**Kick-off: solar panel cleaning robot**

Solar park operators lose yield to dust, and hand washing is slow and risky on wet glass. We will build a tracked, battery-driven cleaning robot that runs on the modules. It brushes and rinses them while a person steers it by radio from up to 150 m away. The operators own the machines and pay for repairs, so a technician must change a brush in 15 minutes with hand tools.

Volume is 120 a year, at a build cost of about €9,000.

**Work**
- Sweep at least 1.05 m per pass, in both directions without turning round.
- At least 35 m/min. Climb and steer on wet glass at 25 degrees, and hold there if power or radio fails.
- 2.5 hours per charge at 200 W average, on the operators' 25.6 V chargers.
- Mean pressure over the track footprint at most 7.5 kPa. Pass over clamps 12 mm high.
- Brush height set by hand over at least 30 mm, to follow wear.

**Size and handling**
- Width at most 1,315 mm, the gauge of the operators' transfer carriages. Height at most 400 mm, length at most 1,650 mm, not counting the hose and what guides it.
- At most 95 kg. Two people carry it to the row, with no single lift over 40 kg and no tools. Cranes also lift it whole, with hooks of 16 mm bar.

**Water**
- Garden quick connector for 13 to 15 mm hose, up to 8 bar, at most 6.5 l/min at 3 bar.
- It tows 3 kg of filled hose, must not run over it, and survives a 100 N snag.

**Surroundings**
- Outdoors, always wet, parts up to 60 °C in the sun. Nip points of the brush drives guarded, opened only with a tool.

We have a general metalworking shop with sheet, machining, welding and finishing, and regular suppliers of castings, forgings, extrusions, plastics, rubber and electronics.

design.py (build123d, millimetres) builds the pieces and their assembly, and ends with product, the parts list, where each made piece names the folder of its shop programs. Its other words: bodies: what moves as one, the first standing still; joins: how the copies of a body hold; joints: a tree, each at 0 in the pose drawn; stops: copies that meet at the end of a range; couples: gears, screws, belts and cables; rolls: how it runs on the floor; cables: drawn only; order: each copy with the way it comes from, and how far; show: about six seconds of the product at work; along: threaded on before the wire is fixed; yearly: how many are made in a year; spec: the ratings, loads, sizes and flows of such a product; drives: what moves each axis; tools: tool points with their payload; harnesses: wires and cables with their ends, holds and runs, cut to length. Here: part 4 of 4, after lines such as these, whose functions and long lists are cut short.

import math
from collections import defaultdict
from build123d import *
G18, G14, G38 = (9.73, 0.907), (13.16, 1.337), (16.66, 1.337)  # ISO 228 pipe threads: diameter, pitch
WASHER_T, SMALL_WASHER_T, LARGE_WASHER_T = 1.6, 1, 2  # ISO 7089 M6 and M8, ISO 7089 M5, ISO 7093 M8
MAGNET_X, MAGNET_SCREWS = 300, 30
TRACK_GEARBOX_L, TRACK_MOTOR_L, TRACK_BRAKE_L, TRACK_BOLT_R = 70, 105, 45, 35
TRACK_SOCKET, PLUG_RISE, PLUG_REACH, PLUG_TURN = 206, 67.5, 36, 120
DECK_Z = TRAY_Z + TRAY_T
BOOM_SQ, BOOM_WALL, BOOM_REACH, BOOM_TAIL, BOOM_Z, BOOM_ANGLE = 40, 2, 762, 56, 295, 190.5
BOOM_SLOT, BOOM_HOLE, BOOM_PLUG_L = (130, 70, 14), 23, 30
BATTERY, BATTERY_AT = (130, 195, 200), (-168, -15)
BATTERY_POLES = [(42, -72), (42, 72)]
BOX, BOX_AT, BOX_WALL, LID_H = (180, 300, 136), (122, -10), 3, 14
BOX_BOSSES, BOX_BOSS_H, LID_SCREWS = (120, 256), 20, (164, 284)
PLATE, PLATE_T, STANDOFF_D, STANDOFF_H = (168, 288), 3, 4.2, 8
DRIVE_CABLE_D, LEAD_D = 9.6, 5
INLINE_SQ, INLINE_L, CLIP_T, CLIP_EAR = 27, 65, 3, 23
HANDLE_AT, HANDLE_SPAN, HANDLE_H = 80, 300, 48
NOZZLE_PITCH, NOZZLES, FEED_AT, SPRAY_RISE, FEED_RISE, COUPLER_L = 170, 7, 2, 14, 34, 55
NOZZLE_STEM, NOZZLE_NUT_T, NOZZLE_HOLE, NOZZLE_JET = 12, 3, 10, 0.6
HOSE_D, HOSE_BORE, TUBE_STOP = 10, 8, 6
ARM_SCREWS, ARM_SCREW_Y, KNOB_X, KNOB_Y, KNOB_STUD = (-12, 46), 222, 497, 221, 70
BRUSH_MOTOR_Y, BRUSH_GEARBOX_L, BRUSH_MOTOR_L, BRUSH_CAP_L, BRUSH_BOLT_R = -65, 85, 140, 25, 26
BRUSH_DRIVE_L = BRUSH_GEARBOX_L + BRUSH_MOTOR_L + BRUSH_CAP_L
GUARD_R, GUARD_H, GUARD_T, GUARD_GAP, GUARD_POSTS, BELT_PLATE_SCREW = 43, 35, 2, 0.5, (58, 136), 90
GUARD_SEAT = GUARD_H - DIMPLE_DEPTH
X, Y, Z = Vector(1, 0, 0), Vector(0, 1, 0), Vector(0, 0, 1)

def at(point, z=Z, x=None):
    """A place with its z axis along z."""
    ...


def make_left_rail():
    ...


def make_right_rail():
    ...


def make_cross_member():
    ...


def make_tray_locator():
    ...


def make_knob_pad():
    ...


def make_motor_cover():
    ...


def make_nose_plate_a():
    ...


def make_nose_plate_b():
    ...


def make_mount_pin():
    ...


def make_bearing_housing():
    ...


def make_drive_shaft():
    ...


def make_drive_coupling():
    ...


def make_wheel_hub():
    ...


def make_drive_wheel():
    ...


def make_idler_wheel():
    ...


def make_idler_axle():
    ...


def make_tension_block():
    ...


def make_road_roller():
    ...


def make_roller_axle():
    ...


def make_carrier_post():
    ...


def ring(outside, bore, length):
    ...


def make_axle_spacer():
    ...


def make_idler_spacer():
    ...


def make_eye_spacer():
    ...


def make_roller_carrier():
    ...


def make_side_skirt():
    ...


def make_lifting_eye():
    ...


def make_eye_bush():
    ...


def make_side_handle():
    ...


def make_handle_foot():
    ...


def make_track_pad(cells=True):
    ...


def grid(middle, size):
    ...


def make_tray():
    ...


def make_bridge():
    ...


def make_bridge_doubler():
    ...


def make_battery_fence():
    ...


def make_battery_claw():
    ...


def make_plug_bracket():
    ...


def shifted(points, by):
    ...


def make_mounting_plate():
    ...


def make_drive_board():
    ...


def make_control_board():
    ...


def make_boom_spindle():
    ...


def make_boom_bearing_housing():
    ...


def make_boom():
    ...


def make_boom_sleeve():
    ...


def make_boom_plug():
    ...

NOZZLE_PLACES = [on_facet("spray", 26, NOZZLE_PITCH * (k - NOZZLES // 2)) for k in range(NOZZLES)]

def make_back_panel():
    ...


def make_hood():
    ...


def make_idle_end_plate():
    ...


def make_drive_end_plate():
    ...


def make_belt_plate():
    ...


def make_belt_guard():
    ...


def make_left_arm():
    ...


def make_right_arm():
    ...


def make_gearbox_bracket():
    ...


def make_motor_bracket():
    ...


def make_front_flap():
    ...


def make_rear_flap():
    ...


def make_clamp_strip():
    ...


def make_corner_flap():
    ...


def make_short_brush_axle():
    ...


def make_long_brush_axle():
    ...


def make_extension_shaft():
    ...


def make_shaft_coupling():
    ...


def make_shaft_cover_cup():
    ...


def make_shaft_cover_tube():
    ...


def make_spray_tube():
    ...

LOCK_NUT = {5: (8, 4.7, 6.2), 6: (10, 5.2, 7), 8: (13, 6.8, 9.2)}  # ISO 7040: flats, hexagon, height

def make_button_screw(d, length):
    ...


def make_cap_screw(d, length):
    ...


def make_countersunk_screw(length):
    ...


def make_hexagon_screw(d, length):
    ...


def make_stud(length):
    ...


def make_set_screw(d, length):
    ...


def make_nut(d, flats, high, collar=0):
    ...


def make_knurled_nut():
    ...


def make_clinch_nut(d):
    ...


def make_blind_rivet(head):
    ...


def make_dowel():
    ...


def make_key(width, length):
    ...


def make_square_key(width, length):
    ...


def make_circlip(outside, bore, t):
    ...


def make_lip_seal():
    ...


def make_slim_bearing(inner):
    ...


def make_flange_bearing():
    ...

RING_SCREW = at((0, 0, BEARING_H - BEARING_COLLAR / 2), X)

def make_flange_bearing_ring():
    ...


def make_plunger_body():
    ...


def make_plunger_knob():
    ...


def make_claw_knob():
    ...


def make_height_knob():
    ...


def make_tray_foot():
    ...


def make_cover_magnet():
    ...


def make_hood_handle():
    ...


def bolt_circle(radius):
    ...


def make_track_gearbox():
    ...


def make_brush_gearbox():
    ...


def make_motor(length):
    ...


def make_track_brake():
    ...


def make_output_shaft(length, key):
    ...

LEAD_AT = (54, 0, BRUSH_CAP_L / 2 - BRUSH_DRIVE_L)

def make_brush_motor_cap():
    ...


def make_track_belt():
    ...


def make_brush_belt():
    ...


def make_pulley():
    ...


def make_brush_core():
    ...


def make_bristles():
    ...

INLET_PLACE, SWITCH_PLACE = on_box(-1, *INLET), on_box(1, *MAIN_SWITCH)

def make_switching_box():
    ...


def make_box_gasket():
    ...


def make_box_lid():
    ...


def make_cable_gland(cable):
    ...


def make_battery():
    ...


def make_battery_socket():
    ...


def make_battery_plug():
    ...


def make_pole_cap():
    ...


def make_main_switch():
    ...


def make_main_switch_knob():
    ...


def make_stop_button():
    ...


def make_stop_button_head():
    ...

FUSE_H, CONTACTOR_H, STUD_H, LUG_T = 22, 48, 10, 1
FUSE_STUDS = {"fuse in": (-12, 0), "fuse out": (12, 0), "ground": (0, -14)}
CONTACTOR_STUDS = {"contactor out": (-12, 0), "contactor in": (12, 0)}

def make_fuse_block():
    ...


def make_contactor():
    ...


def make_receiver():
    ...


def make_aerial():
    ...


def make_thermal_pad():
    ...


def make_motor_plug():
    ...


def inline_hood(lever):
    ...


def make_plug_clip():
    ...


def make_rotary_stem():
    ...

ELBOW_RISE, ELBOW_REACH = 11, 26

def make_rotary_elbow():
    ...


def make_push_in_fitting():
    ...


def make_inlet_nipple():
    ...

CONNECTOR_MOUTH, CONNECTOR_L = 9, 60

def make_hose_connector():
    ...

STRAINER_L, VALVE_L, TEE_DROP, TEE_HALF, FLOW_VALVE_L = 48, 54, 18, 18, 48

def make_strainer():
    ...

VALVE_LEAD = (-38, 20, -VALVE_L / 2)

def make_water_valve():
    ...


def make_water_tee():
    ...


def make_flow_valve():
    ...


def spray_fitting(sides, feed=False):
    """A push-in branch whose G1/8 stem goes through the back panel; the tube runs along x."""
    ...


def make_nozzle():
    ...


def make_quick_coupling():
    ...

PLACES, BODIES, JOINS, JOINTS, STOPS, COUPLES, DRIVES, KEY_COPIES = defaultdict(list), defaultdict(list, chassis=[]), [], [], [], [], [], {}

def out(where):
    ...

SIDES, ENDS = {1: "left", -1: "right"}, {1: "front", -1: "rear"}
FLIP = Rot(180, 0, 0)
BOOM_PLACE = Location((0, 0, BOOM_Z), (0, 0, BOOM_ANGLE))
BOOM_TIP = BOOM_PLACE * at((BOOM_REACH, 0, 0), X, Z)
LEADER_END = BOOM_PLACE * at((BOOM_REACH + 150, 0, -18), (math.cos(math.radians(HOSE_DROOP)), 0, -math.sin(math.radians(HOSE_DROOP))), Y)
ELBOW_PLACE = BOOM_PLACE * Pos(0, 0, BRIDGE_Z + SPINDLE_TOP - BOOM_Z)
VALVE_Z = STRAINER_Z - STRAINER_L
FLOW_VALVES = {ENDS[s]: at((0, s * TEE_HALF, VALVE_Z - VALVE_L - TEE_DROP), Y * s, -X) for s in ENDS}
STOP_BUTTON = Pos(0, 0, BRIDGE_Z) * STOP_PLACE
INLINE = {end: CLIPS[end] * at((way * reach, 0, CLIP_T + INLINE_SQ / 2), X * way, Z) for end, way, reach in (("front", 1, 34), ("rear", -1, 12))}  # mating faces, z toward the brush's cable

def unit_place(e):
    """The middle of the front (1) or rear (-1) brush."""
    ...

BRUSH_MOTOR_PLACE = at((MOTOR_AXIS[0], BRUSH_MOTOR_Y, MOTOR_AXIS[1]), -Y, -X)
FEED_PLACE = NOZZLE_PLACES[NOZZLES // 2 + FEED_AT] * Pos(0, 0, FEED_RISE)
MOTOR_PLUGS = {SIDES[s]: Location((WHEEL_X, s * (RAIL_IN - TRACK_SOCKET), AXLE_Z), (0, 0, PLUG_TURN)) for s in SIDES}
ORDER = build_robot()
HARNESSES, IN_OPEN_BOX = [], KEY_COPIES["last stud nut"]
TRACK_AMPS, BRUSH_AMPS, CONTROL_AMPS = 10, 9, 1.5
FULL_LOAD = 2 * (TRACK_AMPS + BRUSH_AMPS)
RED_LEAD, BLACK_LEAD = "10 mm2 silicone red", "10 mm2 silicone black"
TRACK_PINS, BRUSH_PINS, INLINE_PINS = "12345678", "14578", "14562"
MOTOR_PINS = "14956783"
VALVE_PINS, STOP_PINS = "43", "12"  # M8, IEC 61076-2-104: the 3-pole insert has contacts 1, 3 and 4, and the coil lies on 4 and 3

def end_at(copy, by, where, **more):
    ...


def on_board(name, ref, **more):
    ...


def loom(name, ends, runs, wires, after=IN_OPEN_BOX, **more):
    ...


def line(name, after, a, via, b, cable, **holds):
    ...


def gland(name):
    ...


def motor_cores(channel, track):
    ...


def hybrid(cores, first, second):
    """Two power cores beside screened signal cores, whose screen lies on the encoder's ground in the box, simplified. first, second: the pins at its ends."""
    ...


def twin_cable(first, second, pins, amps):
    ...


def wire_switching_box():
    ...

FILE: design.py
def wire_robot():
    for k, (hand, outer) in enumerate({"left": 94, "right": 100}.items(), 1):
        plug = end_at(f"Track brake-{k}", "M23 9", MOTOR_PLUGS[hand] * at((PLUG_REACH, 0, PLUG_RISE), X), drawn=f"Motor plug-{k}", after=f"Motor plug-{k}", keyed="coded insert")
        line(f"{hand.title()} track cable", IN_OPEN_BOX, on_board("Drive", f"J{k}"), [120, "gland", outer], plug,
             hybrid(motor_cores(hand, True), TRACK_PINS, MOTOR_PINS), gland=gland(f"{hand} track"))
    ways = {"front": ([240, [150, -30, 178], [160, -100, 178], "gland", 166, [305, -155, 163]], [210, [350, 130, 190]]),
            "rear": ([210, [110, -80, 172], "gland", 163, [-70, -142, 165]], [600, [-345, -140, 170], [-395, -60, 172], [-338, 5, 182], [-282, -65, 194], [-335, -152, 198]])}  # its loop takes up the brush unit's swing
    for k, (end, (inner, outer)) in enumerate(ways.items(), 1):
        cable, lead, step = f"{end.title()} brush cable", f"{end.title()} brush lead", f"Inline plug-{k}"
        socket = end_at(step, "heavy-duty 7", INLINE[end] * FLIP * Pos(0, 0, INLINE_L), drawn=f"Inline socket-{k}", after=step, amps=40)
        plug = end_at(f"Inline socket-{k}", "heavy-duty 7", INLINE[end] * Pos(0, 0, INLINE_L), drawn=step, amps=40)
        motor = end_at(f"Brush motor cap-{k}", "lead", unit_place(3 - 2 * k) * BRUSH_MOTOR_PLACE * at(LEAD_AT, X))
        line(cable, IN_OPEN_BOX, on_board("Drive", f"J{k + 2}"), inner, socket, hybrid(motor_cores(end, False), BRUSH_PINS, INLINE_PINS), gland=gland(f"{end} brush"))
        line(lead, step, plug, outer, motor, hybrid(motor_cores(end, False), INLINE_PINS, INLINE_PINS))
    valve = end_at("Water valve-1", "M8 3", Pos(0, 0, VALVE_Z) * at(VALVE_LEAD, Y), after="@bridge")
    button = end_at("Stop button-1", "M8 4", STOP_BUTTON * Pos(0, 0, -36) * FLIP, after="@bridge")
    line("Valve cable", IN_OPEN_BOX, on_board("Control", "J5", fitted_in_place=True), [105, "gland", 76], valve, twin_cable("+24V_RUN", "VALVE", VALVE_PINS, 0.3), gland=gland("valve"))
    line("Stop cable", IN_OPEN_BOX, on_board("Control", "J3", fitted_in_place=True), [75, "gland", 95], button, twin_cable("+24V_CONTROL", "+24V_ARMED", STOP_PINS, CONTROL_AMPS), gland=gland("stop"))
    poles = [end_at("Battery-1", "ring M6", at((*p, DECK_Z + BATTERY[2] + 5), X), row=list(Z)) for p in shifted(BATTERY_POLES, BATTERY_AT)]
    plug = end_at("Battery socket-1", "M23 2", INLET_PLACE * Pos(0, 0, 56), drawn="Battery plug-1", amps=80, mm2=10)
    loom("Battery leads", {"plug": plug, "plus": poles[0], "minus": poles[1]}, [["plug", 160, [-75, -85, 230], "plus"], ["plug", 225, [-75, -20, 235], "minus"]],
         [["BATTERY+", "plug.1", "plus.1", RED_LEAD, FULL_LOAD], ["GND", "plug.2", "minus.1", BLACK_LEAD, FULL_LOAD]], "Battery plug-1")


def lay_hoses():
    hose = {"kind": "grey PA12 hose 10x8", "d": HOSE_D}  # 15 bar, and stiff enough to stand clear of the tracks
    inlet = end_at("Push-in fitting-1", "fitting", BOOM_TIP * Pos(0, 0, -BOOM_PLUG_L - 24) * FLIP)
    line("Boom hose", "Push-in fitting-1", inlet, [695, *[list((BOOM_PLACE * Pos(x, 0, z)).position) for x, z in ((400, 0), (200, 2), (BOOM_SLOT[0], BOOM_SQ / 2))]],
         end_at("Rotary elbow-1", "fitting", ELBOW_PLACE * at((ELBOW_REACH, 0, ELBOW_RISE), X), after="Rotary elbow-1"), hose)
    ways = {1: [600, [20, 150, 140], [90, 168, 168], [200, 200, 205], [330, 310, 228]], -1: [582, [-50, -135, 108], [-120, -128, 125], [-190, -130, 175], [-260, -190, 215], [-350, -320, 232]]}
    for k, (e, end) in enumerate(ENDS.items(), 1):
        line(f"{end.title()} hose", "Inline plug-2", end_at(f"Flow valve-{k}", "fitting", FLOW_VALVES[end] * Pos(0, 0, FLOW_VALVE_L)), ways[e],
             end_at(f"Quick coupling-{k}", "fitting", unit_place(e) * FEED_PLACE * Pos(0, 0, COUPLER_L)), hose)


def garden_hose(d, colour, *through):
    return {"d": d, "finish": f"{colour} plastic", "through": [["boom", list(where.position), list(out(where))] for where in through]}


SUPPLY_HOSES = [garden_hose(19, "#ddd8b8", BOOM_TIP * Pos(0, 0, CONNECTOR_L), LEADER_END),  # short leader
                garden_hose(30, "#d8552c", LEADER_END, LEADER_END * Pos(0, 0, CONNECTOR_L)),  # end of the site's hose with its coupling
                garden_hose(15, "#d5dae6", LEADER_END * Pos(0, 0, CONNECTOR_L), BOOM_PLACE * at((BOOM_REACH + 750, 0, 8 - BOOM_Z), X))]
wire_switching_box()
wire_robot()
lay_hoses()

# ---------------------------------------------------------------- parts list
SHEET_AL, BAR_AL, SHEET_SS, BAR_SS, ACETAL = "aluminium 5052-H32", "aluminium 6061-T6", "stainless steel 304", "stainless steel 303", "acetal (POM)"
SHAFT_SS = "stainless steel 420"
SHAFT_BAR = "431 bar, 1.4057 +QT800 to EN 10088-3, bought tempered to 600 MPa yield"
TUBE_AL, BENT_AL, RUBBER, HOSE = "aluminium 6063-T6", "aluminium 6061-T4", "rubber EPDM", "PA12"  # the spray tubes stand full of water between fixed fittings, and must not swell
PAD_RUBBER = "rubber CR"  # bears the weather, and bonds to the polyurethane belt with two-part polychloroprene cement
SEALED = "stainless steel, sealed both sides (2RS)"
IVORY = "#ece8d6 plastic"
TRACK_DRIVE = "planetary gear motor 24 V 200 W 10 A, 36:1, 83 rpm, 20 N m, with spring brake 1.5 N m and two-channel Hall encoder, IP65"
BRUSH_DRIVE = "planetary gear motor 24 V 180 W 9 A, 10:1, 300 rpm, 5 N m, with Hall encoder, IP65"
FLANGE_BEARING = "two-bolt flange ball bearing unit, shaft 15, bolts 53 apart, set-screw collar, sealed, stainless"
SLIM_BEARING = "deep groove ball bearing 6904-2RS, 20 x 37 x 9, stainless, 3.6 kN static"
INDEX_PLUNGER = "index plunger M16x1.5, pin 8, travel 12, with rest position"
ROLLER_BRUSH = "helical roller brush 170 x 1200, nylon tufts on a PP core"
ENCLOSURE = "die-cast aluminium enclosure 300 x 180 x 150, IP66, supplied drilled"
BATTERY_CONNECTOR = "round bayonet power connector, 2 poles, 80 A, keyed, IP68"
ISOLATOR = "rotary main switch, 2 poles, 32 V 80 A, IP65"
STOP_UNIT = "emergency stop button 16 mm, 30 mm head, twist release, 1 NC, IP67, M8 socket"
RADIO = "radio control receiver 868 MHz, 200 m, 5 V, serial output, stop relay 3 A, with sealed bulkhead aerial, IP67"
INLINE_PAIR = "inline connector size 3A, 3 poles of 40 A and 4 of 10 A, keyed, with locking lever, IP67"
ROTARY_UNION = "rotary union, elbow G1/8 to push-in 10, EPDM seals, 10 bar"


def made(folder, material, finish, **more):
    return {"folder": folder, "material": material, "finish": finish, **more}


def standard(name, material="stainless steel"):
    return {"bought": name, "material": material, "finish": "stainless steel"}


def unit(name, material, finish, grams, threads=(), **more):
    return {"bought": name, "material": material, "finish": finish, "grams": grams, **({"threads": threads} if threads else {}), **more}


def thread(outside, d, pitch, start, end):
    return {"male": outside, "d": d, "pitch": pitch, "from": list(start), "to": list(end)}


def male(d, pitch, start, end, point=(0, 0)):
    return [thread(True, d, pitch, (*point, start), (*point, end))]


def female(d, pitch, start, end, point=(0, 0)):
    return [thread(False, d, pitch, (*point, start), (*point, end))]


BOX_THREADS = [t for p in grid((0, 0), BOX_BOSSES) for t in female(5, 0.8, 0, 9.5, p) + female(4, 0.7, BOX_BOSS_H, BOX_BOSS_H - 8.5, p)]
BOX_THREADS += [t for p in grid((0, 0), LID_SCREWS) for t in female(4, 0.7, BOX[2], BOX[2] - 12, p)]


def copies(piece, shape):
    return [where * shape for where in PLACES[piece]]


if __name__ == "__main__":
    assembly = Compound(children=[
        *copies("Left rail", make_left_rail()),  # Left rail
        *copies("Right rail", make_right_rail()),  # Right rail
        *copies("Cross member", make_cross_member()),  # Cross member
        *copies("Motor cover", make_motor_cover()),  # Motor cover
        *copies("Roller carrier", make_roller_carrier()),  # Roller carrier
        *copies("Tray", make_tray()),  # Tray
        *copies("Battery fence", make_battery_fence()),  # Battery fence
        *copies("Plug bracket", make_plug_bracket()),  # Plug bracket
        *copies("Bridge", make_bridge()),  # Bridge
        *copies("Bridge doubler", make_bridge_doubler()),  # Bridge doubler
        *copies("Mounting plate", make_mounting_plate()),  # Mounting plate
        *copies("Clamp strip", make_clamp_strip()),  # Clamp strip
        *copies("Nose plate A", make_nose_plate_a()),  # Nose plate A
        *copies("Nose plate B", make_nose_plate_b()),  # Nose plate B
        *copies("Drive wheel", make_drive_wheel()),  # Drive wheel
        *copies("Idler wheel", make_idler_wheel()),  # Idler wheel
        *copies("Road roller", make_road_roller()),  # Road roller
        *copies("Side skirt", make_side_skirt()),  # Side skirt
        *copies("Tray locator", make_tray_locator()),  # Tray locator
        *copies("Bearing housing", make_bearing_housing()),  # Bearing housing
        *copies("Wheel hub", make_wheel_hub()),  # Wheel hub
        *copies("Tension block", make_tension_block()),  # Tension block
        *copies("Roller axle", make_roller_axle()),  # Roller axle
        *copies("Carrier post", make_carrier_post()),  # Carrier post
        *copies("Axle spacer", make_axle_spacer()),  # Axle spacer
        *copies("Idler spacer", make_idler_spacer()),  # Idler spacer
        *copies("Eye spacer", make_eye_spacer()),  # Eye spacer
        *copies("Boom sleeve", make_boom_sleeve()),  # Boom sleeve
        *copies("Battery claw", make_battery_claw()),  # Battery claw
        *copies("Boom plug", make_boom_plug()),  # Boom plug
        *copies("Shaft coupling", make_shaft_coupling()),  # Shaft coupling
        *copies("Shaft cover cup", make_shaft_cover_cup()),  # Shaft cover cup
        *copies("Shaft cover tube", make_shaft_cover_tube()),  # Shaft cover tube
        *copies("Idler axle", make_idler_axle()),  # Idler axle
        *copies("Drive shaft", make_drive_shaft()),  # Drive shaft
        *copies("Drive coupling", make_drive_coupling()),  # Drive coupling
        *copies("Boom spindle", make_boom_spindle()),  # Boom spindle
        *copies("Boom bearing housing", make_boom_bearing_housing()),  # Boom bearing housing
        *copies("Boom", make_boom()),  # Boom
        *copies("Side handle", make_side_handle()),  # Side handle
        *copies("Handle foot", make_handle_foot()),  # Handle foot
        *copies("Knob pad", make_knob_pad()),  # Knob pad
        *copies("Mount pin", make_mount_pin()),  # Mount pin
        *copies("Short brush axle", make_short_brush_axle()),  # Short brush axle
        *copies("Long brush axle", make_long_brush_axle()),  # Long brush axle
        *copies("Extension shaft", make_extension_shaft()),  # Extension shaft
        *copies("Lifting eye", make_lifting_eye()),  # Lifting eye
        *copies("Eye bush", make_eye_bush()),  # Eye bush
        *copies("Back panel", make_back_panel()),  # Back panel
        *copies("Idle end plate", make_idle_end_plate()),  # Idle end plate
        *copies("Drive end plate", make_drive_end_plate()),  # Drive end plate
        *copies("Belt plate", make_belt_plate()),  # Belt plate
        *copies("Left arm", make_left_arm()),  # Left arm
        *copies("Right arm", make_right_arm()),  # Right arm
        *copies("Gearbox bracket", make_gearbox_bracket()),  # Gearbox bracket
        *copies("Motor bracket", make_motor_bracket()),  # Motor bracket
        *copies("Hood", make_hood()),  # Hood
        *copies("Track pad", make_track_pad()),  # Track pad
        *copies("Rear flap", make_rear_flap()),  # Rear flap
        *copies("Front flap", make_front_flap()),  # Front flap
        *copies("Corner flap", make_corner_flap()),  # Corner flap
        *copies("Belt guard", make_belt_guard()),  # Belt guard
        *copies("Clear belt guard", make_belt_guard()),  # Clear belt guard
        *copies("Spray tube", make_spray_tube()),  # Spray tube
        *copies("Drive board", make_drive_board()),  # Drive board
        *copies("Control board", make_control_board()),  # Control board
        *copies("Button screw M3x6", make_button_screw(3, 6)),  # Button screw M3x6
        *copies("Button screw M4x10", make_button_screw(4, 10)),  # Button screw M4x10
        *copies("Button screw M5x8", make_button_screw(5, 8)),  # Button screw M5x8
        *copies("Button screw M5x10", make_button_screw(5, 10)),  # Button screw M5x10
        *copies("Button screw M5x12", make_button_screw(5, 12)),  # Button screw M5x12
        *copies("Button screw M5x16", make_button_screw(5, 16)),  # Button screw M5x16
        *copies("Button screw M5x25", make_button_screw(5, 25)),  # Button screw M5x25
        *copies("Button screw M6x14", make_button_screw(6, 14)),  # Button screw M6x14
        *copies("Button screw M6x16", make_button_screw(6, 16)),  # Button screw M6x16
        *copies("Button screw M6x20", make_button_screw(6, 20)),  # Button screw M6x20
        *copies("Button screw M8x12", make_button_screw(8, 12)),  # Button screw M8x12
        *copies("Button screw M8x16", make_button_screw(8, 16)),  # Button screw M8x16
        *copies("Button screw M8x20", make_button_screw(8, 20)),  # Button screw M8x20
        *copies("Button screw M8x25", make_button_screw(8, 25)),  # Button screw M8x25
        *copies("Cap screw M4x20", make_cap_screw(4, 20)),  # Cap screw M4x20
        *copies("Cap screw M5x20", make_cap_screw(5, 20)),  # Cap screw M5x20
        *copies("Cap screw M6x30", make_cap_screw(6, 30)),  # Cap screw M6x30
        *copies("Cap screw M6x60", make_cap_screw(6, 60)),  # Cap screw M6x60
        *copies("Cap screw M8x20", make_cap_screw(8, 20)),  # Cap screw M8x20
        *copies("Cap screw M8x30", make_cap_screw(8, 30)),  # Cap screw M8x30
        *copies("Cap screw M8x70", make_cap_screw(8, 70)),  # Cap screw M8x70
        *copies("Lock nut M5", make_nut(5, *LOCK_NUT[5])),  # Lock nut M5
        *copies("Lock nut M6", make_nut(6, *LOCK_NUT[6])),  # Lock nut M6
        *copies("Lock nut M8", make_nut(8, *LOCK_NUT[8])),  # Lock nut M8
        *copies("Countersunk screw M5x16", make_countersunk_screw(16)),  # Countersunk screw M5x16
        *copies("Countersunk screw M5x20", make_countersunk_screw(20)),  # Countersunk screw M5x20
        *copies("Tension screw", make_hexagon_screw(8, 80)),  # Tension screw
        *copies("Pole bolt M6x12", make_hexagon_screw(6, 12)),  # Pole bolt M6x12
        *copies("Stud M8x35", make_stud(35)),  # Stud M8x35
        *copies("Stud M8x40", make_stud(40)),  # Stud M8x40
        *copies("Set screw M3x4", make_set_screw(3, 4)),  # Set screw M3x4
        *copies("Set screw M5x8", make_set_screw(5, 8)),  # Set screw M5x8
        *copies("Nut M8", make_nut(8, 13, 6.8)),  # Nut M8
        *copies("Knurled nut M6", make_knurled_nut()),  # Knurled nut M6
        *copies("Thin nut M16", make_nut(16, 24, 8)),  # Thin nut M16
        *copies("Washer M5", ring(10, 5.3, SMALL_WASHER_T)),  # Washer M5
        *copies("Washer M6", ring(12, 6.4, WASHER_T)),  # Washer M6
        *copies("Washer M8", ring(16, 8.4, WASHER_T)),  # Washer M8
        *copies("Clinch nut M4", make_clinch_nut(4)),  # Clinch nut M4
        *copies("Clinch nut M6", make_clinch_nut(6)),  # Clinch nut M6
        *copies("Standoff M3x8", ring(STANDOFF_D, 3, STANDOFF_H)),  # Standoff M3x8
        *copies("Dowel 8x16", make_dowel()),  # Dowel 8x16
        *copies("Bearing 6004 inner", ring(27, 20, 12)),  # Bearing 6004 inner
        *copies("Bearing 6004 outer", ring(42, 27.6, 12)),  # Bearing 6004 outer
        *copies("Bearing 6001 inner", ring(17.1, 12, 8)),  # Bearing 6001 inner
        *copies("Bearing 6001 outer", ring(28, 17.7, 8)),  # Bearing 6001 outer
        *copies("Bearing 6904 inner", make_slim_bearing(inner=True)),  # Bearing 6904 inner
        *copies("Bearing 6904 outer", make_slim_bearing(inner=False)),  # Bearing 6904 outer
        *copies("Large washer M8", ring(24, 8.4, LARGE_WASHER_T)),  # Large washer M8
        *copies("Wheel washer", ring(45, 8.4, 3)),  # Wheel washer
        *copies("Large head rivet", make_blind_rivet(12)),  # Large head rivet
        *copies("Blind rivet", make_blind_rivet(8.4)),  # Blind rivet
        *copies("Key 5x20", make_key(5, 20)),  # Key 5x20
        *copies("Key 6x14", make_square_key(6, 14)),  # Key 6x14
        *copies("Key 6x18", make_square_key(6, 18)),  # Key 6x18
        *copies("Circlip 15", make_circlip(19, 14.3, 1)),  # Circlip 15
        *copies("Circlip 20", make_circlip(24.5, 19, 1.2)),  # Circlip 20
        *copies("Circlip 42", make_circlip(44.5, 37, 1.75)),  # Circlip 42
        *copies("Lip seal", make_lip_seal()),  # Lip seal
        *copies("Flange bearing", make_flange_bearing()),  # Flange bearing
        *copies("Flange bearing ring", make_flange_bearing_ring()),  # Flange bearing ring
        *copies("Plunger body", make_plunger_body()),  # Plunger body
        *copies("Plunger knob", make_plunger_knob()),  # Plunger knob
        *copies("Height knob", make_height_knob()),  # Height knob
        *copies("Claw knob", make_claw_knob()),  # Claw knob
        *copies("Tray foot", make_tray_foot()),  # Tray foot
        *copies("Cover magnet", make_cover_magnet()),  # Cover magnet
        *copies("Hood handle", make_hood_handle()),  # Hood handle
        *copies("Track gearbox", make_track_gearbox()),  # Track gearbox
        *copies("Track motor", make_motor(TRACK_MOTOR_L)),  # Track motor
        *copies("Track brake", make_track_brake()),  # Track brake
        *copies("Track output shaft", make_output_shaft(26, 22)),  # Track output shaft
        *copies("Brush gearbox", make_brush_gearbox()),  # Brush gearbox
        *copies("Brush motor", make_motor(BRUSH_MOTOR_L)),  # Brush motor
        *copies("Brush motor cap", make_brush_motor_cap()),  # Brush motor cap
        *copies("Brush output shaft", make_output_shaft(32, 20)),  # Brush output shaft
        *copies("Track belt", make_track_belt()),  # Track belt
        *copies("Brush belt", make_brush_belt()),  # Brush belt
        *copies("Pulley", make_pulley()),  # Pulley
        *copies("Brush core", make_brush_core()),  # Brush core
        *copies("Bristles", make_bristles()),  # Bristles
        *copies("Switching box", make_switching_box()),  # Switching box
        *copies("Box gasket", make_box_gasket()),  # Box gasket
        *copies("Box lid", make_box_lid()),  # Box lid
        *copies("Cable gland", make_cable_gland(DRIVE_CABLE_D)),  # Cable gland
        *copies("Small gland", make_cable_gland(LEAD_D)),  # Small gland
        *copies("Gland nut", make_nut(16, 22, 5)),  # Gland nut
        *copies("Panel nut M22", make_nut(22, 27, 5)),  # Panel nut M22
        *copies("Battery", make_battery()),  # Battery
        *copies("Battery socket", make_battery_socket()),  # Battery socket
        *copies("Battery plug", make_battery_plug()),  # Battery plug
        *copies("Pole cap", make_pole_cap()),  # Pole cap
        *copies("Main switch", make_main_switch()),  # Main switch
        *copies("Main switch knob", make_main_switch_knob()),  # Main switch knob
        *copies("Stop button", make_stop_button()),  # Stop button
        *copies("Stop button head", make_stop_button_head()),  # Stop button head
        *copies("Stop button nut", make_nut(16, 20, 4)),  # Stop button nut
        *copies("Fuse block", make_fuse_block()),  # Fuse block
        *copies("Contactor", make_contactor()),  # Contactor
        *copies("Receiver", make_receiver()),  # Receiver
        *copies("Aerial", make_aerial()),  # Aerial
        *copies("Thermal pad", make_thermal_pad()),  # Thermal pad
        *copies("Motor plug", make_motor_plug()),  # Motor plug
        *copies("Inline socket", inline_hood(True)),  # Inline socket
        *copies("Inline plug", inline_hood(False)),  # Inline plug
        *copies("Plug clip", make_plug_clip()),  # Plug clip
        *copies("Rotary stem", make_rotary_stem()),  # Rotary stem
        *copies("Rotary elbow", make_rotary_elbow()),  # Rotary elbow
        *copies("Push-in fitting", make_push_in_fitting()),  # Push-in fitting
        *copies("Inlet nipple", make_inlet_nipple()),  # Inlet nipple
        *copies("Hose connector", make_hose_connector()),  # Hose connector
        *copies("Strainer", make_strainer()),  # Strainer
        *copies("Water valve", make_water_valve()),  # Water valve
        *copies("Water tee", make_water_tee()),  # Water tee
        *copies("Flow valve", make_flow_valve()),  # Flow valve
        *copies("Spray tee", spray_fitting(2)),  # Spray tee
        *copies("Spray elbow", spray_fitting(1)),  # Spray elbow
        *copies("Spray feed tee", spray_fitting(2, True)),  # Spray feed tee
        *copies("Nozzle", make_nozzle()),  # Nozzle
        *copies("Nozzle nut", make_nut(G18[0], 14, NOZZLE_NUT_T)),  # Nozzle nut
        *copies("Quick coupling", make_quick_coupling()),  # Quick coupling
        *copies("Guard post", make_nut(5, 8, GUARD_SEAT - GUARD_T)),  # Guard post
    ])

product = {
    "name": "Tracked solar panel cleaning robot",
    "yearly": 120,
    "pieces": {
        "Left rail": made("left_rail", SHEET_AL, "aluminium"),
        "Right rail": made("right_rail", SHEET_AL, "aluminium"),
        "Cross member": made("cross_member", SHEET_AL, "aluminium"),
        "Motor cover": made("motor_cover", SHEET_AL, "aluminium"),
        "Roller carrier": made("roller_carrier", SHEET_AL, "aluminium"),
        "Tray": made("tray", SHEET_AL, "aluminium"),
        "Battery fence": made("battery_fence", SHEET_AL, "aluminium"),
        "Plug bracket": made("plug_bracket", SHEET_AL, "aluminium"),
        "Bridge": made("bridge", SHEET_AL, "aluminium"),
        "Bridge doubler": made("bridge_doubler", SHEET_AL, "aluminium"),
        "Mounting plate": made("mounting_plate", SHEET_AL, "aluminium"),
        "Clamp strip": made("clamp_strip", SHEET_AL, "aluminium"),
        "Nose plate A": made("nose_plate_a", ACETAL, IVORY),
        "Nose plate B": made("nose_plate_b", ACETAL, IVORY),
        "Drive wheel": made("drive_wheel", ACETAL, IVORY),
        "Idler wheel": made("idler_wheel", ACETAL, IVORY),
        "Road roller": made("road_roller", ACETAL, IVORY),
        "Side skirt": made("side_skirt", ACETAL, IVORY),
        "Tray locator": made("tray_locator", ACETAL, IVORY),
        "Bearing housing": made("bearing_housing", BAR_AL, "aluminium"),
        "Wheel hub": made("wheel_hub", BAR_AL, "aluminium"),
        "Tension block": made("tension_block", BAR_AL, "aluminium"),
        "Roller axle": made("roller_axle", BAR_AL, "aluminium"),
        "Carrier post": made("carrier_post", BAR_AL, "aluminium"),
        "Axle spacer": made("axle_spacer", BAR_AL, "aluminium"),
        "Idler spacer": made("idler_spacer", BAR_AL, "aluminium"),
        "Eye spacer": made("eye_spacer", BAR_AL, "aluminium"),
        "Boom sleeve": made("boom_sleeve", BAR_AL, "aluminium"),
        "Battery claw": made("battery_claw", BAR_AL, "aluminium"),
        "Boom plug": made("boom_plug", BAR_AL, "aluminium"),
        "Shaft coupling": made("shaft_coupling", BAR_AL, "aluminium"),
        "Shaft cover cup": made("shaft_cover_cup", BAR_AL, "aluminium"),
        "Shaft cover tube": made("shaft_cover_tube", TUBE_AL, "aluminium"),
        "Idler axle": made("idler_axle", SHAFT_SS, "stainless steel", stock=SHAFT_BAR),
        "Drive shaft": made("drive_shaft", SHAFT_SS, "stainless steel", stock=SHAFT_BAR),
        "Drive coupling": made("drive_coupling", SHAFT_SS, "stainless steel", stock=SHAFT_BAR),
        "Boom spindle": made("boom_spindle", SHAFT_SS, "stainless steel", stock=SHAFT_BAR),
        "Boom bearing housing": made("boom_bearing_housing", BAR_AL, "aluminium"),
        "Boom": made("boom", TUBE_AL, "aluminium"),
        "Side handle": made("side_handle", BENT_AL, "black paint"),
        "Handle foot": made("handle_foot", BAR_AL, "black paint"),
        "Knob pad": made("knob_pad", BAR_SS, "stainless steel"),
        "Mount pin": made("mount_pin", BAR_SS, "stainless steel"),
        "Short brush axle": made("short_brush_axle", BAR_SS, "stainless steel"),
        "Long brush axle": made("long_brush_axle", BAR_SS, "stainless steel"),
        "Extension shaft": made("extension_shaft", BAR_SS, "stainless steel"),
        "Lifting eye": made("lifting_eye", SHEET_SS, "stainless steel"),
        "Eye bush": made("eye_bush", BAR_SS, "stainless steel"),
        "Back panel": made("back_panel", SHEET_SS, "stainless steel"),
        "Idle end plate": made("idle_end_plate", SHEET_SS, "stainless steel"),
        "Drive end plate": made("drive_end_plate", SHEET_SS, "stainless steel"),
        "Belt plate": made("belt_plate", SHEET_SS, "stainless steel"),
        "Left arm": made("left_arm", SHEET_SS, "stainless steel"),
        "Right arm": made("right_arm", SHEET_SS, "stainless steel"),
        "Gearbox bracket": made("gearbox_bracket", SHEET_SS, "stainless steel"),
        "Motor bracket": made("motor_bracket", SHEET_SS, "stainless steel"),
        "Hood": made("hood", SHEET_AL, "#3d3e43 paint"),
        "Track pad": made("track_pad", PAD_RUBBER, "black rubber"),
        "Rear flap": made("rear_flap", RUBBER, "black rubber"),
        "Front flap": made("front_flap", RUBBER, "#d9701a rubber"),
        "Corner flap": made("corner_flap", RUBBER, "#d9701a rubber"),
        "Belt guard": made("belt_guard", "PETG", "white plastic"),
        "Clear belt guard": made("belt_guard", "PETG", "clear"),
        "Spray tube": made("spray_tube", HOSE, "#c9cdd0 plastic"),
        "Drive board": made("drive_board", "FR4", "green"),
        "Control board": made("control_board", "FR4", "green"),
        "Button screw M3x6": standard("ISO7380 M3x6"),
        "Button screw M4x10": standard("ISO7380 M4x10"),
        "Button screw M5x8": standard("ISO7380 M5x8"),
        "Button screw M5x10": standard("ISO7380 M5x10"),
        "Button screw M5x12": standard("ISO7380 M5x12"),
        "Button screw M5x16": standard("ISO7380 M5x16"),
        "Button screw M5x25": standard("ISO7380 M5x25"),
        "Button screw M6x14": standard("ISO7380 M6x14"),
        "Button screw M6x16": standard("ISO7380 M6x16"),
        "Button screw M6x20": standard("ISO7380 M6x20"),
        "Button screw M8x12": standard("ISO7380 M8x12"),
        "Button screw M8x16": standard("ISO7380 M8x16"),
        "Button screw M8x20": standard("ISO7380 M8x20"),
        "Button screw M8x25": standard("ISO7380 M8x25"),
        "Cap screw M4x20": standard("ISO4762 M4x20"),
        "Cap screw M5x20": standard("ISO4762 M5x20"),
        "Cap screw M6x30": standard("ISO4762 M6x30"),
        "Cap screw M6x60": standard("ISO4762 M6x60"),
        "Cap screw M8x20": standard("ISO4762 M8x20"),
        "Cap screw M8x30": standard("ISO4762 M8x30"),
        "Cap screw M8x70": standard("ISO4762 M8x70"),
        "Lock nut M5": standard("ISO7040 M5"),
        "Lock nut M6": standard("ISO7040 M6"),
        "Lock nut M8": standard("ISO7040 M8"),
        "Countersunk screw M5x16": standard("ISO10642 M5x16"),
        "Countersunk screw M5x20": standard("ISO10642 M5x20"),
        "Tension screw": standard("ISO4017 M8x80"),
        "Pole bolt M6x12": standard("ISO4017 M6x12"),
        "Stud M8x35": standard("ROD M8x35", "stainless steel A4-80"),
        "Stud M8x40": standard("ROD M8x40", "stainless steel A4-80"),
        "Set screw M3x4": standard("ISO4026 M3x4"),
        "Set screw M5x8": standard("ISO4026 M5x8"),
        "Nut M8": standard("ISO4032 M8"),
        "Knurled nut M6": standard("DIN466 M6"),
        "Thin nut M16": standard("ISO4035 M16x1.5"),
        "Washer M5": standard("ISO7089 M5"),
        "Washer M6": standard("ISO7089 M6"),
        "Washer M8": standard("ISO7089 M8"),
        "Clinch nut M4": standard("CLINCH M4"),
        "Clinch nut M6": standard("CLINCH M6", "stainless steel A286, hardened"),
        "Standoff M3x8": standard("STANDOFF M3x8"),
        "Dowel 8x16": standard("ISO2338 8x16"),
        "Bearing 6004 inner": standard("BEARING 6004", SEALED),
        "Bearing 6004 outer": standard("BEARING 6004", SEALED),
        "Bearing 6001 inner": standard("BEARING 6001", SEALED),
        "Bearing 6001 outer": standard("BEARING 6001", SEALED),
        "Bearing 6904 inner": unit(SLIM_BEARING, SEALED, "stainless steel", 12),
        "Bearing 6904 outer": unit(SLIM_BEARING, SEALED, "stainless steel", 25),
        "Large washer M8": unit("large washer ISO 7093 M8, A2", "stainless steel", "stainless steel", 6),
        "Wheel washer": unit("shaft end washer 8.4 x 45 x 3, A2", "stainless steel", "stainless steel", 36),
        "Large head rivet": unit("blind rivet 4 x 11, large flange 12, aluminium, grip 5 to 6.5", "aluminium", "aluminium", 1.1, set=True),
        "Blind rivet": unit("sealed blind rivet 4 x 11, dome, aluminium, grip 5 to 6.5", "aluminium", "aluminium", 0.8, set=True),
        "Key 5x20": unit("parallel key DIN6885 A 5 x 5 x 20, stainless", "stainless steel", "stainless steel", 3.7),
        "Key 6x14": unit("square-ended parallel key DIN6885 B 6 x 6 x 14, steel C45", "steel C45", "steel", 4),
        "Key 6x18": unit("square-ended parallel key DIN6885 B 6 x 6 x 18, stainless", "stainless steel", "stainless steel", 5.1),
        "Circlip 15": unit("shaft circlip DIN 471 15 x 1, stainless", "stainless spring steel", "stainless steel", 0.7),
        "Circlip 20": unit("shaft circlip DIN 471 20 x 1.2, stainless", "stainless spring steel", "stainless steel", 1.3),
        "Circlip 42": unit("bore circlip DIN 472 42 x 1.75, stainless", "stainless spring steel", "blackened steel", 5.4),
        "Lip seal": unit("rotary shaft seal 25 x 42 x 7, type A, NBR", "rubber NBR", "black rubber", 10),
        "Flange bearing": unit(FLANGE_BEARING, "stainless steel", "stainless steel", 85),
        "Flange bearing ring": unit(FLANGE_BEARING, "stainless steel", "stainless steel", 20, [thread(False, 3, 0.5, *[RING_SCREW.position + X * r for r in (7.5, 11)])]),
        "Plunger body": unit(INDEX_PLUNGER, "stainless steel", "stainless steel", 35, male(16, 1.5, -1, -26)),

        "Plunger knob": unit(INDEX_PLUNGER, "stainless steel pin with a PA6 knob", "black plastic", 35),
        "Height knob": unit("star knob 25 with ball-ended stud M6x70", "stainless steel stud with a PA6 knob", "black plastic", 22, male(6, 1, 0, KNOB_STUD - 3)),
        "Claw knob": unit("star knob 25 with stud M6x30", "stainless steel stud with a PA6 knob", "black plastic", 13, male(6, 1, 0, -30)),
        "Tray foot": unit("rubber foot with stud 20 x 10, M6 x 15, 17 kg", "rubber on a stainless stud", "black rubber", 9, male(6, 1, 0, 15)),
        "Cover magnet": unit("screw-on holding magnet 42 x 13, two M4", "stainless steel", "stainless steel", 28, [t for s in (-1, 1) for t in female(4, 0.7, 0, -8, (s * MAGNET_SCREWS / 2, 0))]),
        "Hood handle": unit("tubular bow handle 22 x 300, aluminium, black, M8", "aluminium", "black paint", 210, [t for s in (-1, 1) for t in female(8, 1.25, 0, 14, (s * HANDLE_SPAN / 2, 0))]),
        "Track gearbox": unit(TRACK_DRIVE, "steel, painted", "black paint", 1150, [t for p in bolt_circle(TRACK_BOLT_R) for t in female(5, 0.8, 0, -10, p)]),
        "Track motor": unit(TRACK_DRIVE, "aluminium", "black paint", 1350),
        "Track brake": unit(TRACK_DRIVE, "aluminium", "dark grey paint", 420, [thread(True, 23, 1, (42, 0, -TRACK_SOCKET), (52, 0, -TRACK_SOCKET))]),
        "Track output shaft": unit(TRACK_DRIVE, "stainless steel", "stainless steel", 60),
        "Brush gearbox": unit(BRUSH_DRIVE, "steel, painted", "dark grey paint", 1150, [t for p in bolt_circle(BRUSH_BOLT_R) for t in female(5, 0.8, 0, -10, p)]),
        "Brush motor": unit(BRUSH_DRIVE, "aluminium", "black paint", 1550),
        "Brush motor cap": unit(BRUSH_DRIVE, "aluminium", "aluminium", 140, [t for p in bolt_circle(BRUSH_BOLT_R) for t in female(5, 0.8, -BRUSH_DRIVE_L, 10 - BRUSH_DRIVE_L, p)]),
        "Brush output shaft": unit(BRUSH_DRIVE, "stainless steel", "stainless steel", 75),
        "Track belt": unit("timing belt T10, 100 wide, endless, 1750 long, 175 teeth, polyurethane, with K13 guide", "polyurethane rubber, corded", "#e4e0cf plastic", 790, flexible=True),
        "Brush belt": unit("timing belt round-tooth 5 mm, 15 wide, endless, 535 long, 107 teeth", "polyurethane rubber, corded", "#8f8a78 plastic", 30, flexible=True),
        "Pulley": unit("timing pulley HTD 5M, 30 teeth, 15 mm belt, bore 15, keyway", "aluminium 6061", "aluminium", 92, [thread(False, 5, 0.8, (0, 7.5, 4), (0, 16.5, 4))]),
        "Brush core": unit(ROLLER_BRUSH, "PP", "black plastic", 2150),
        "Bristles": unit(ROLLER_BRUSH, "nylon bristles", "#c9b62a plastic", 1150, flexible=True),
        "Switching box": unit(ENCLOSURE, "aluminium", "#b9b7b2 paint", 1580, BOX_THREADS),
        "Box gasket": unit(ENCLOSURE, "silicone", "black rubber", 4),
        "Box lid": unit(ENCLOSURE, "aluminium", "#b9b7b2 paint", 520),
        "Cable gland": unit("dome cable gland M16 x 1.5 for 6 to 10 mm, IP68", "PA6", "light grey plastic", 7, male(16, 1.5, 0, -8)),
        "Small gland": unit("dome cable gland M16 x 1.5 for 3 to 6 mm, IP68", "PA6", "light grey plastic", 7, male(16, 1.5, 0, -8)),
        "Gland nut": unit("gland lock nut M16 x 1.5, nylon", "PA6", "light grey plastic", 1.3, female(16, 1.5, 0, 5)),
        "Panel nut M22": unit("panel nut M22 x 1", "PA6", "black plastic", 2, female(22, 1, 0, 5)),
        "Battery": unit("lithium-ion battery 25.6 V 25 Ah, 640 Wh, IP65, with protection board and thermistor, 50 A, 100 A for 10 s, hold-down ledges", "ABS case", "black plastic", 7000, [t for p in BATTERY_POLES for t in female(6, 1, BATTERY[2] + 5, BATTERY[2] - 8, p)]),
        "Battery socket": unit(BATTERY_CONNECTOR, "PA6", "blue plastic", 25, male(22, 1, -18, 0)),
        "Battery plug": unit(BATTERY_CONNECTOR, "PA6", "black plastic", 40),
        "Pole cap": unit("insulating cap for a 16 mm battery pole, with cable slot", "silicone", "black rubber", 3),
        "Main switch": unit(ISOLATOR, "PA6", "black plastic", 95, male(22, 1, 0, 6)),
        "Main switch knob": unit(ISOLATOR, "PA6", "black plastic", 8),
        "Stop button": unit(STOP_UNIT, "PA6", "yellow plastic", 16, male(16, 1, -12, 0)),
        "Stop button head": unit(STOP_UNIT, "PA6", "red plastic", 6),
        "Stop button nut": unit(STOP_UNIT, "PA6", "grey plastic", 1.5, female(16, 1, 0, 4)),
        "Fuse block": unit("fuse block 32 V with MIDI fuse 40 A and blade fuse 3 A, and ground stud", "PA6", "black plastic", 60, [t for p in FUSE_STUDS.values() for t in male(5, 0.8, FUSE_H, FUSE_H + STUD_H, p)]),
        "Contactor": unit("sealed DC contactor 100 A, coil 24 V 4 W", "PA6", "black plastic", 190, [t for p in CONTACTOR_STUDS.values() for t in male(5, 0.8, CONTACTOR_H, CONTACTOR_H + STUD_H, p)]),
        "Receiver": unit(RADIO, "ABS", "yellow plastic", 70, male(10, 0.75, 0, 8)),
        "Aerial": unit(RADIO, "TPE", "black plastic", 10, female(10, 0.75, 0, 10)),
        "Thermal pad": unit("self-adhesive thermal gap pad 150 x 24 x 6, 3 W/mK", "silicone", "#7fa6c9 plastic", 45),
        "Motor plug": unit("M23 angled motor plug, 9 poles (3 + PE + 5): 2 mm contacts 28 A for 0.35 to 2.5 mm2, 1 mm contacts 7 A to 1 mm2, keyed, IP67", "nickel-plated zinc", "nickel", 95, female(23, 1, 42, 52)),
        "Inline socket": unit(INLINE_PAIR, "aluminium", "light grey paint", 60),
        "Inline plug": unit(INLINE_PAIR, "aluminium", "light grey paint", 55),
        "Plug clip": unit("spring clip for a 27 mm hood, nylon", "PA6", "black plastic", 5),
        "Rotary stem": unit(ROTARY_UNION, "brass", "nickel", 9, male(*G18, 0, -7)),
        "Rotary elbow": unit(ROTARY_UNION, "brass", "nickel", 30),
        "Push-in fitting": unit("push-in fitting G1/4, 10 mm tube, straight, 10 bar", "brass", "nickel", 29, male(*G14, 0, -7)),
        "Inlet nipple": unit("garden hose quick-connect nipple G1/4", "brass", "nickel", 40, male(*G14, 0, -9)),
        "Hose connector": unit("garden hose quick connector for hose 13 to 15, with spring clip", "ABS", "#d8552c plastic", 30),
        "Strainer": unit("inline water strainer G3/8, 100 micron, 10 bar", "brass", "nickel", 120, female(*G38, 0, -12) + male(*G38, -STRAINER_L, -STRAINER_L - 9)),
        "Water valve": unit("water solenoid valve 2/2, G3/8, shut at rest, 10 bar, EPDM, 24 V 7 W, IP67", "brass", "brass", 330, female(*G38, 0, -12) + female(*G38, -VALVE_L, 12 - VALVE_L)),
        "Water tee": unit("tee G3/8 male to two G1/4", "brass", "nickel", 80, male(*G38, 0, 9) + [thread(False, *G14, (0, -TEE_HALF, -TEE_DROP), (0, TEE_HALF, -TEE_DROP))]),
        "Flow valve": unit("needle valve G1/4 to push-in 10, 10 bar", "brass", "nickel", 75, male(*G14, 0, -8)),
        "Spray tee": unit("push-in branch tee G1/8, 10 mm tube, with clamping collets, 10 bar", "PBT", "black plastic", 22, male(*G18, 0, -NOZZLE_STEM)),
        "Spray elbow": unit("push-in elbow G1/8, 10 mm tube, with clamping collet, 10 bar", "PBT", "black plastic", 17, male(*G18, 0, -NOZZLE_STEM)),
        "Spray feed tee": unit("push-in branch tee G1/8 with G1/4 port, 10 mm tube, with clamping collets, 10 bar", "PBT", "black plastic", 34, male(*G18, 0, -NOZZLE_STEM) + female(*G14, FEED_RISE, FEED_RISE - 10)),
        "Nozzle": unit("deflector spray nozzle 140 degrees, with cap nut G1/8, 0.4 l/min at 3 bar", "acetal", "blue plastic", 3, female(*G18, 0, 7.5)),
        "Nozzle nut": unit("pipe lock nut G1/8", "brass", "nickel", 2.5, female(*G18, 0, NOZZLE_NUT_T)),
        "Quick coupling": unit("water quick coupling G1/4 to push-in 10, 10 bar", "brass", "nickel", 75, male(*G14, 0, -7)),
        "Guard post": unit("hexagon spacer M5 x 30, tapped through, stainless", "stainless steel", "stainless steel", 9, female(5, 0.8, 0, GUARD_SEAT - GUARD_T)),
    },
    "bodies": dict(BODIES),
    "joins": JOINS,
    "joints": JOINTS,
    "stops": STOPS,
    "couples": COUPLES,
    "drives": DRIVES,
    "tools": [{"on": "Inlet nipple-1", "at": list(BOOM_TIP.position), "payload_kg": 3}],
    "rolls": {"along": [1, 0, 0], "wheels": [["left track", "Drive wheel-1"], ["right track", "Drive wheel-2"]]},  # the wheels roll on their belts, and the pads on the glass
    "harnesses": HARNESSES,
    "cables": SUPPLY_HOSES,
    "order": ORDER,
    "show": [
        {"move": {"roll": 480, "front brush drive": 1440, "rear brush drive": 1440, "boom": -20}, "seconds": 3, "steady": True},
        {"move": {"roll": 0, "front brush drive": 2880, "rear brush drive": 2880, "boom": 170}, "seconds": 3, "steady": True},
    ],
    "spec": {
        "size": [None, 1315, 350],
        "grams": 86000, "volts": 25.6, "watts": 200, "run_hours": 2.5,  # watts on average; 1000 with all four motors at their rating
        "loads": [{"on": "Inlet nipple-1", "newtons": 100, "way": [0, 0, -1], "at": list(BOOM_TIP.position)},  # a snagged hose
                  *[{"joint": f"{hand} track", "newton_metres": 40} for hand in SIDES.values()], {"in": "Boom spindle-1", "bar": 8}],
        "flows": [{"of": "water", "bar": 8, "in": list((BOOM_TIP * Pos(0, 0, 25)).position), "out": list((unit_place(e) * NOZZLE_PLACES[0] * Pos(0, 0, -10)).position)} for e in ENDS],
    },
}
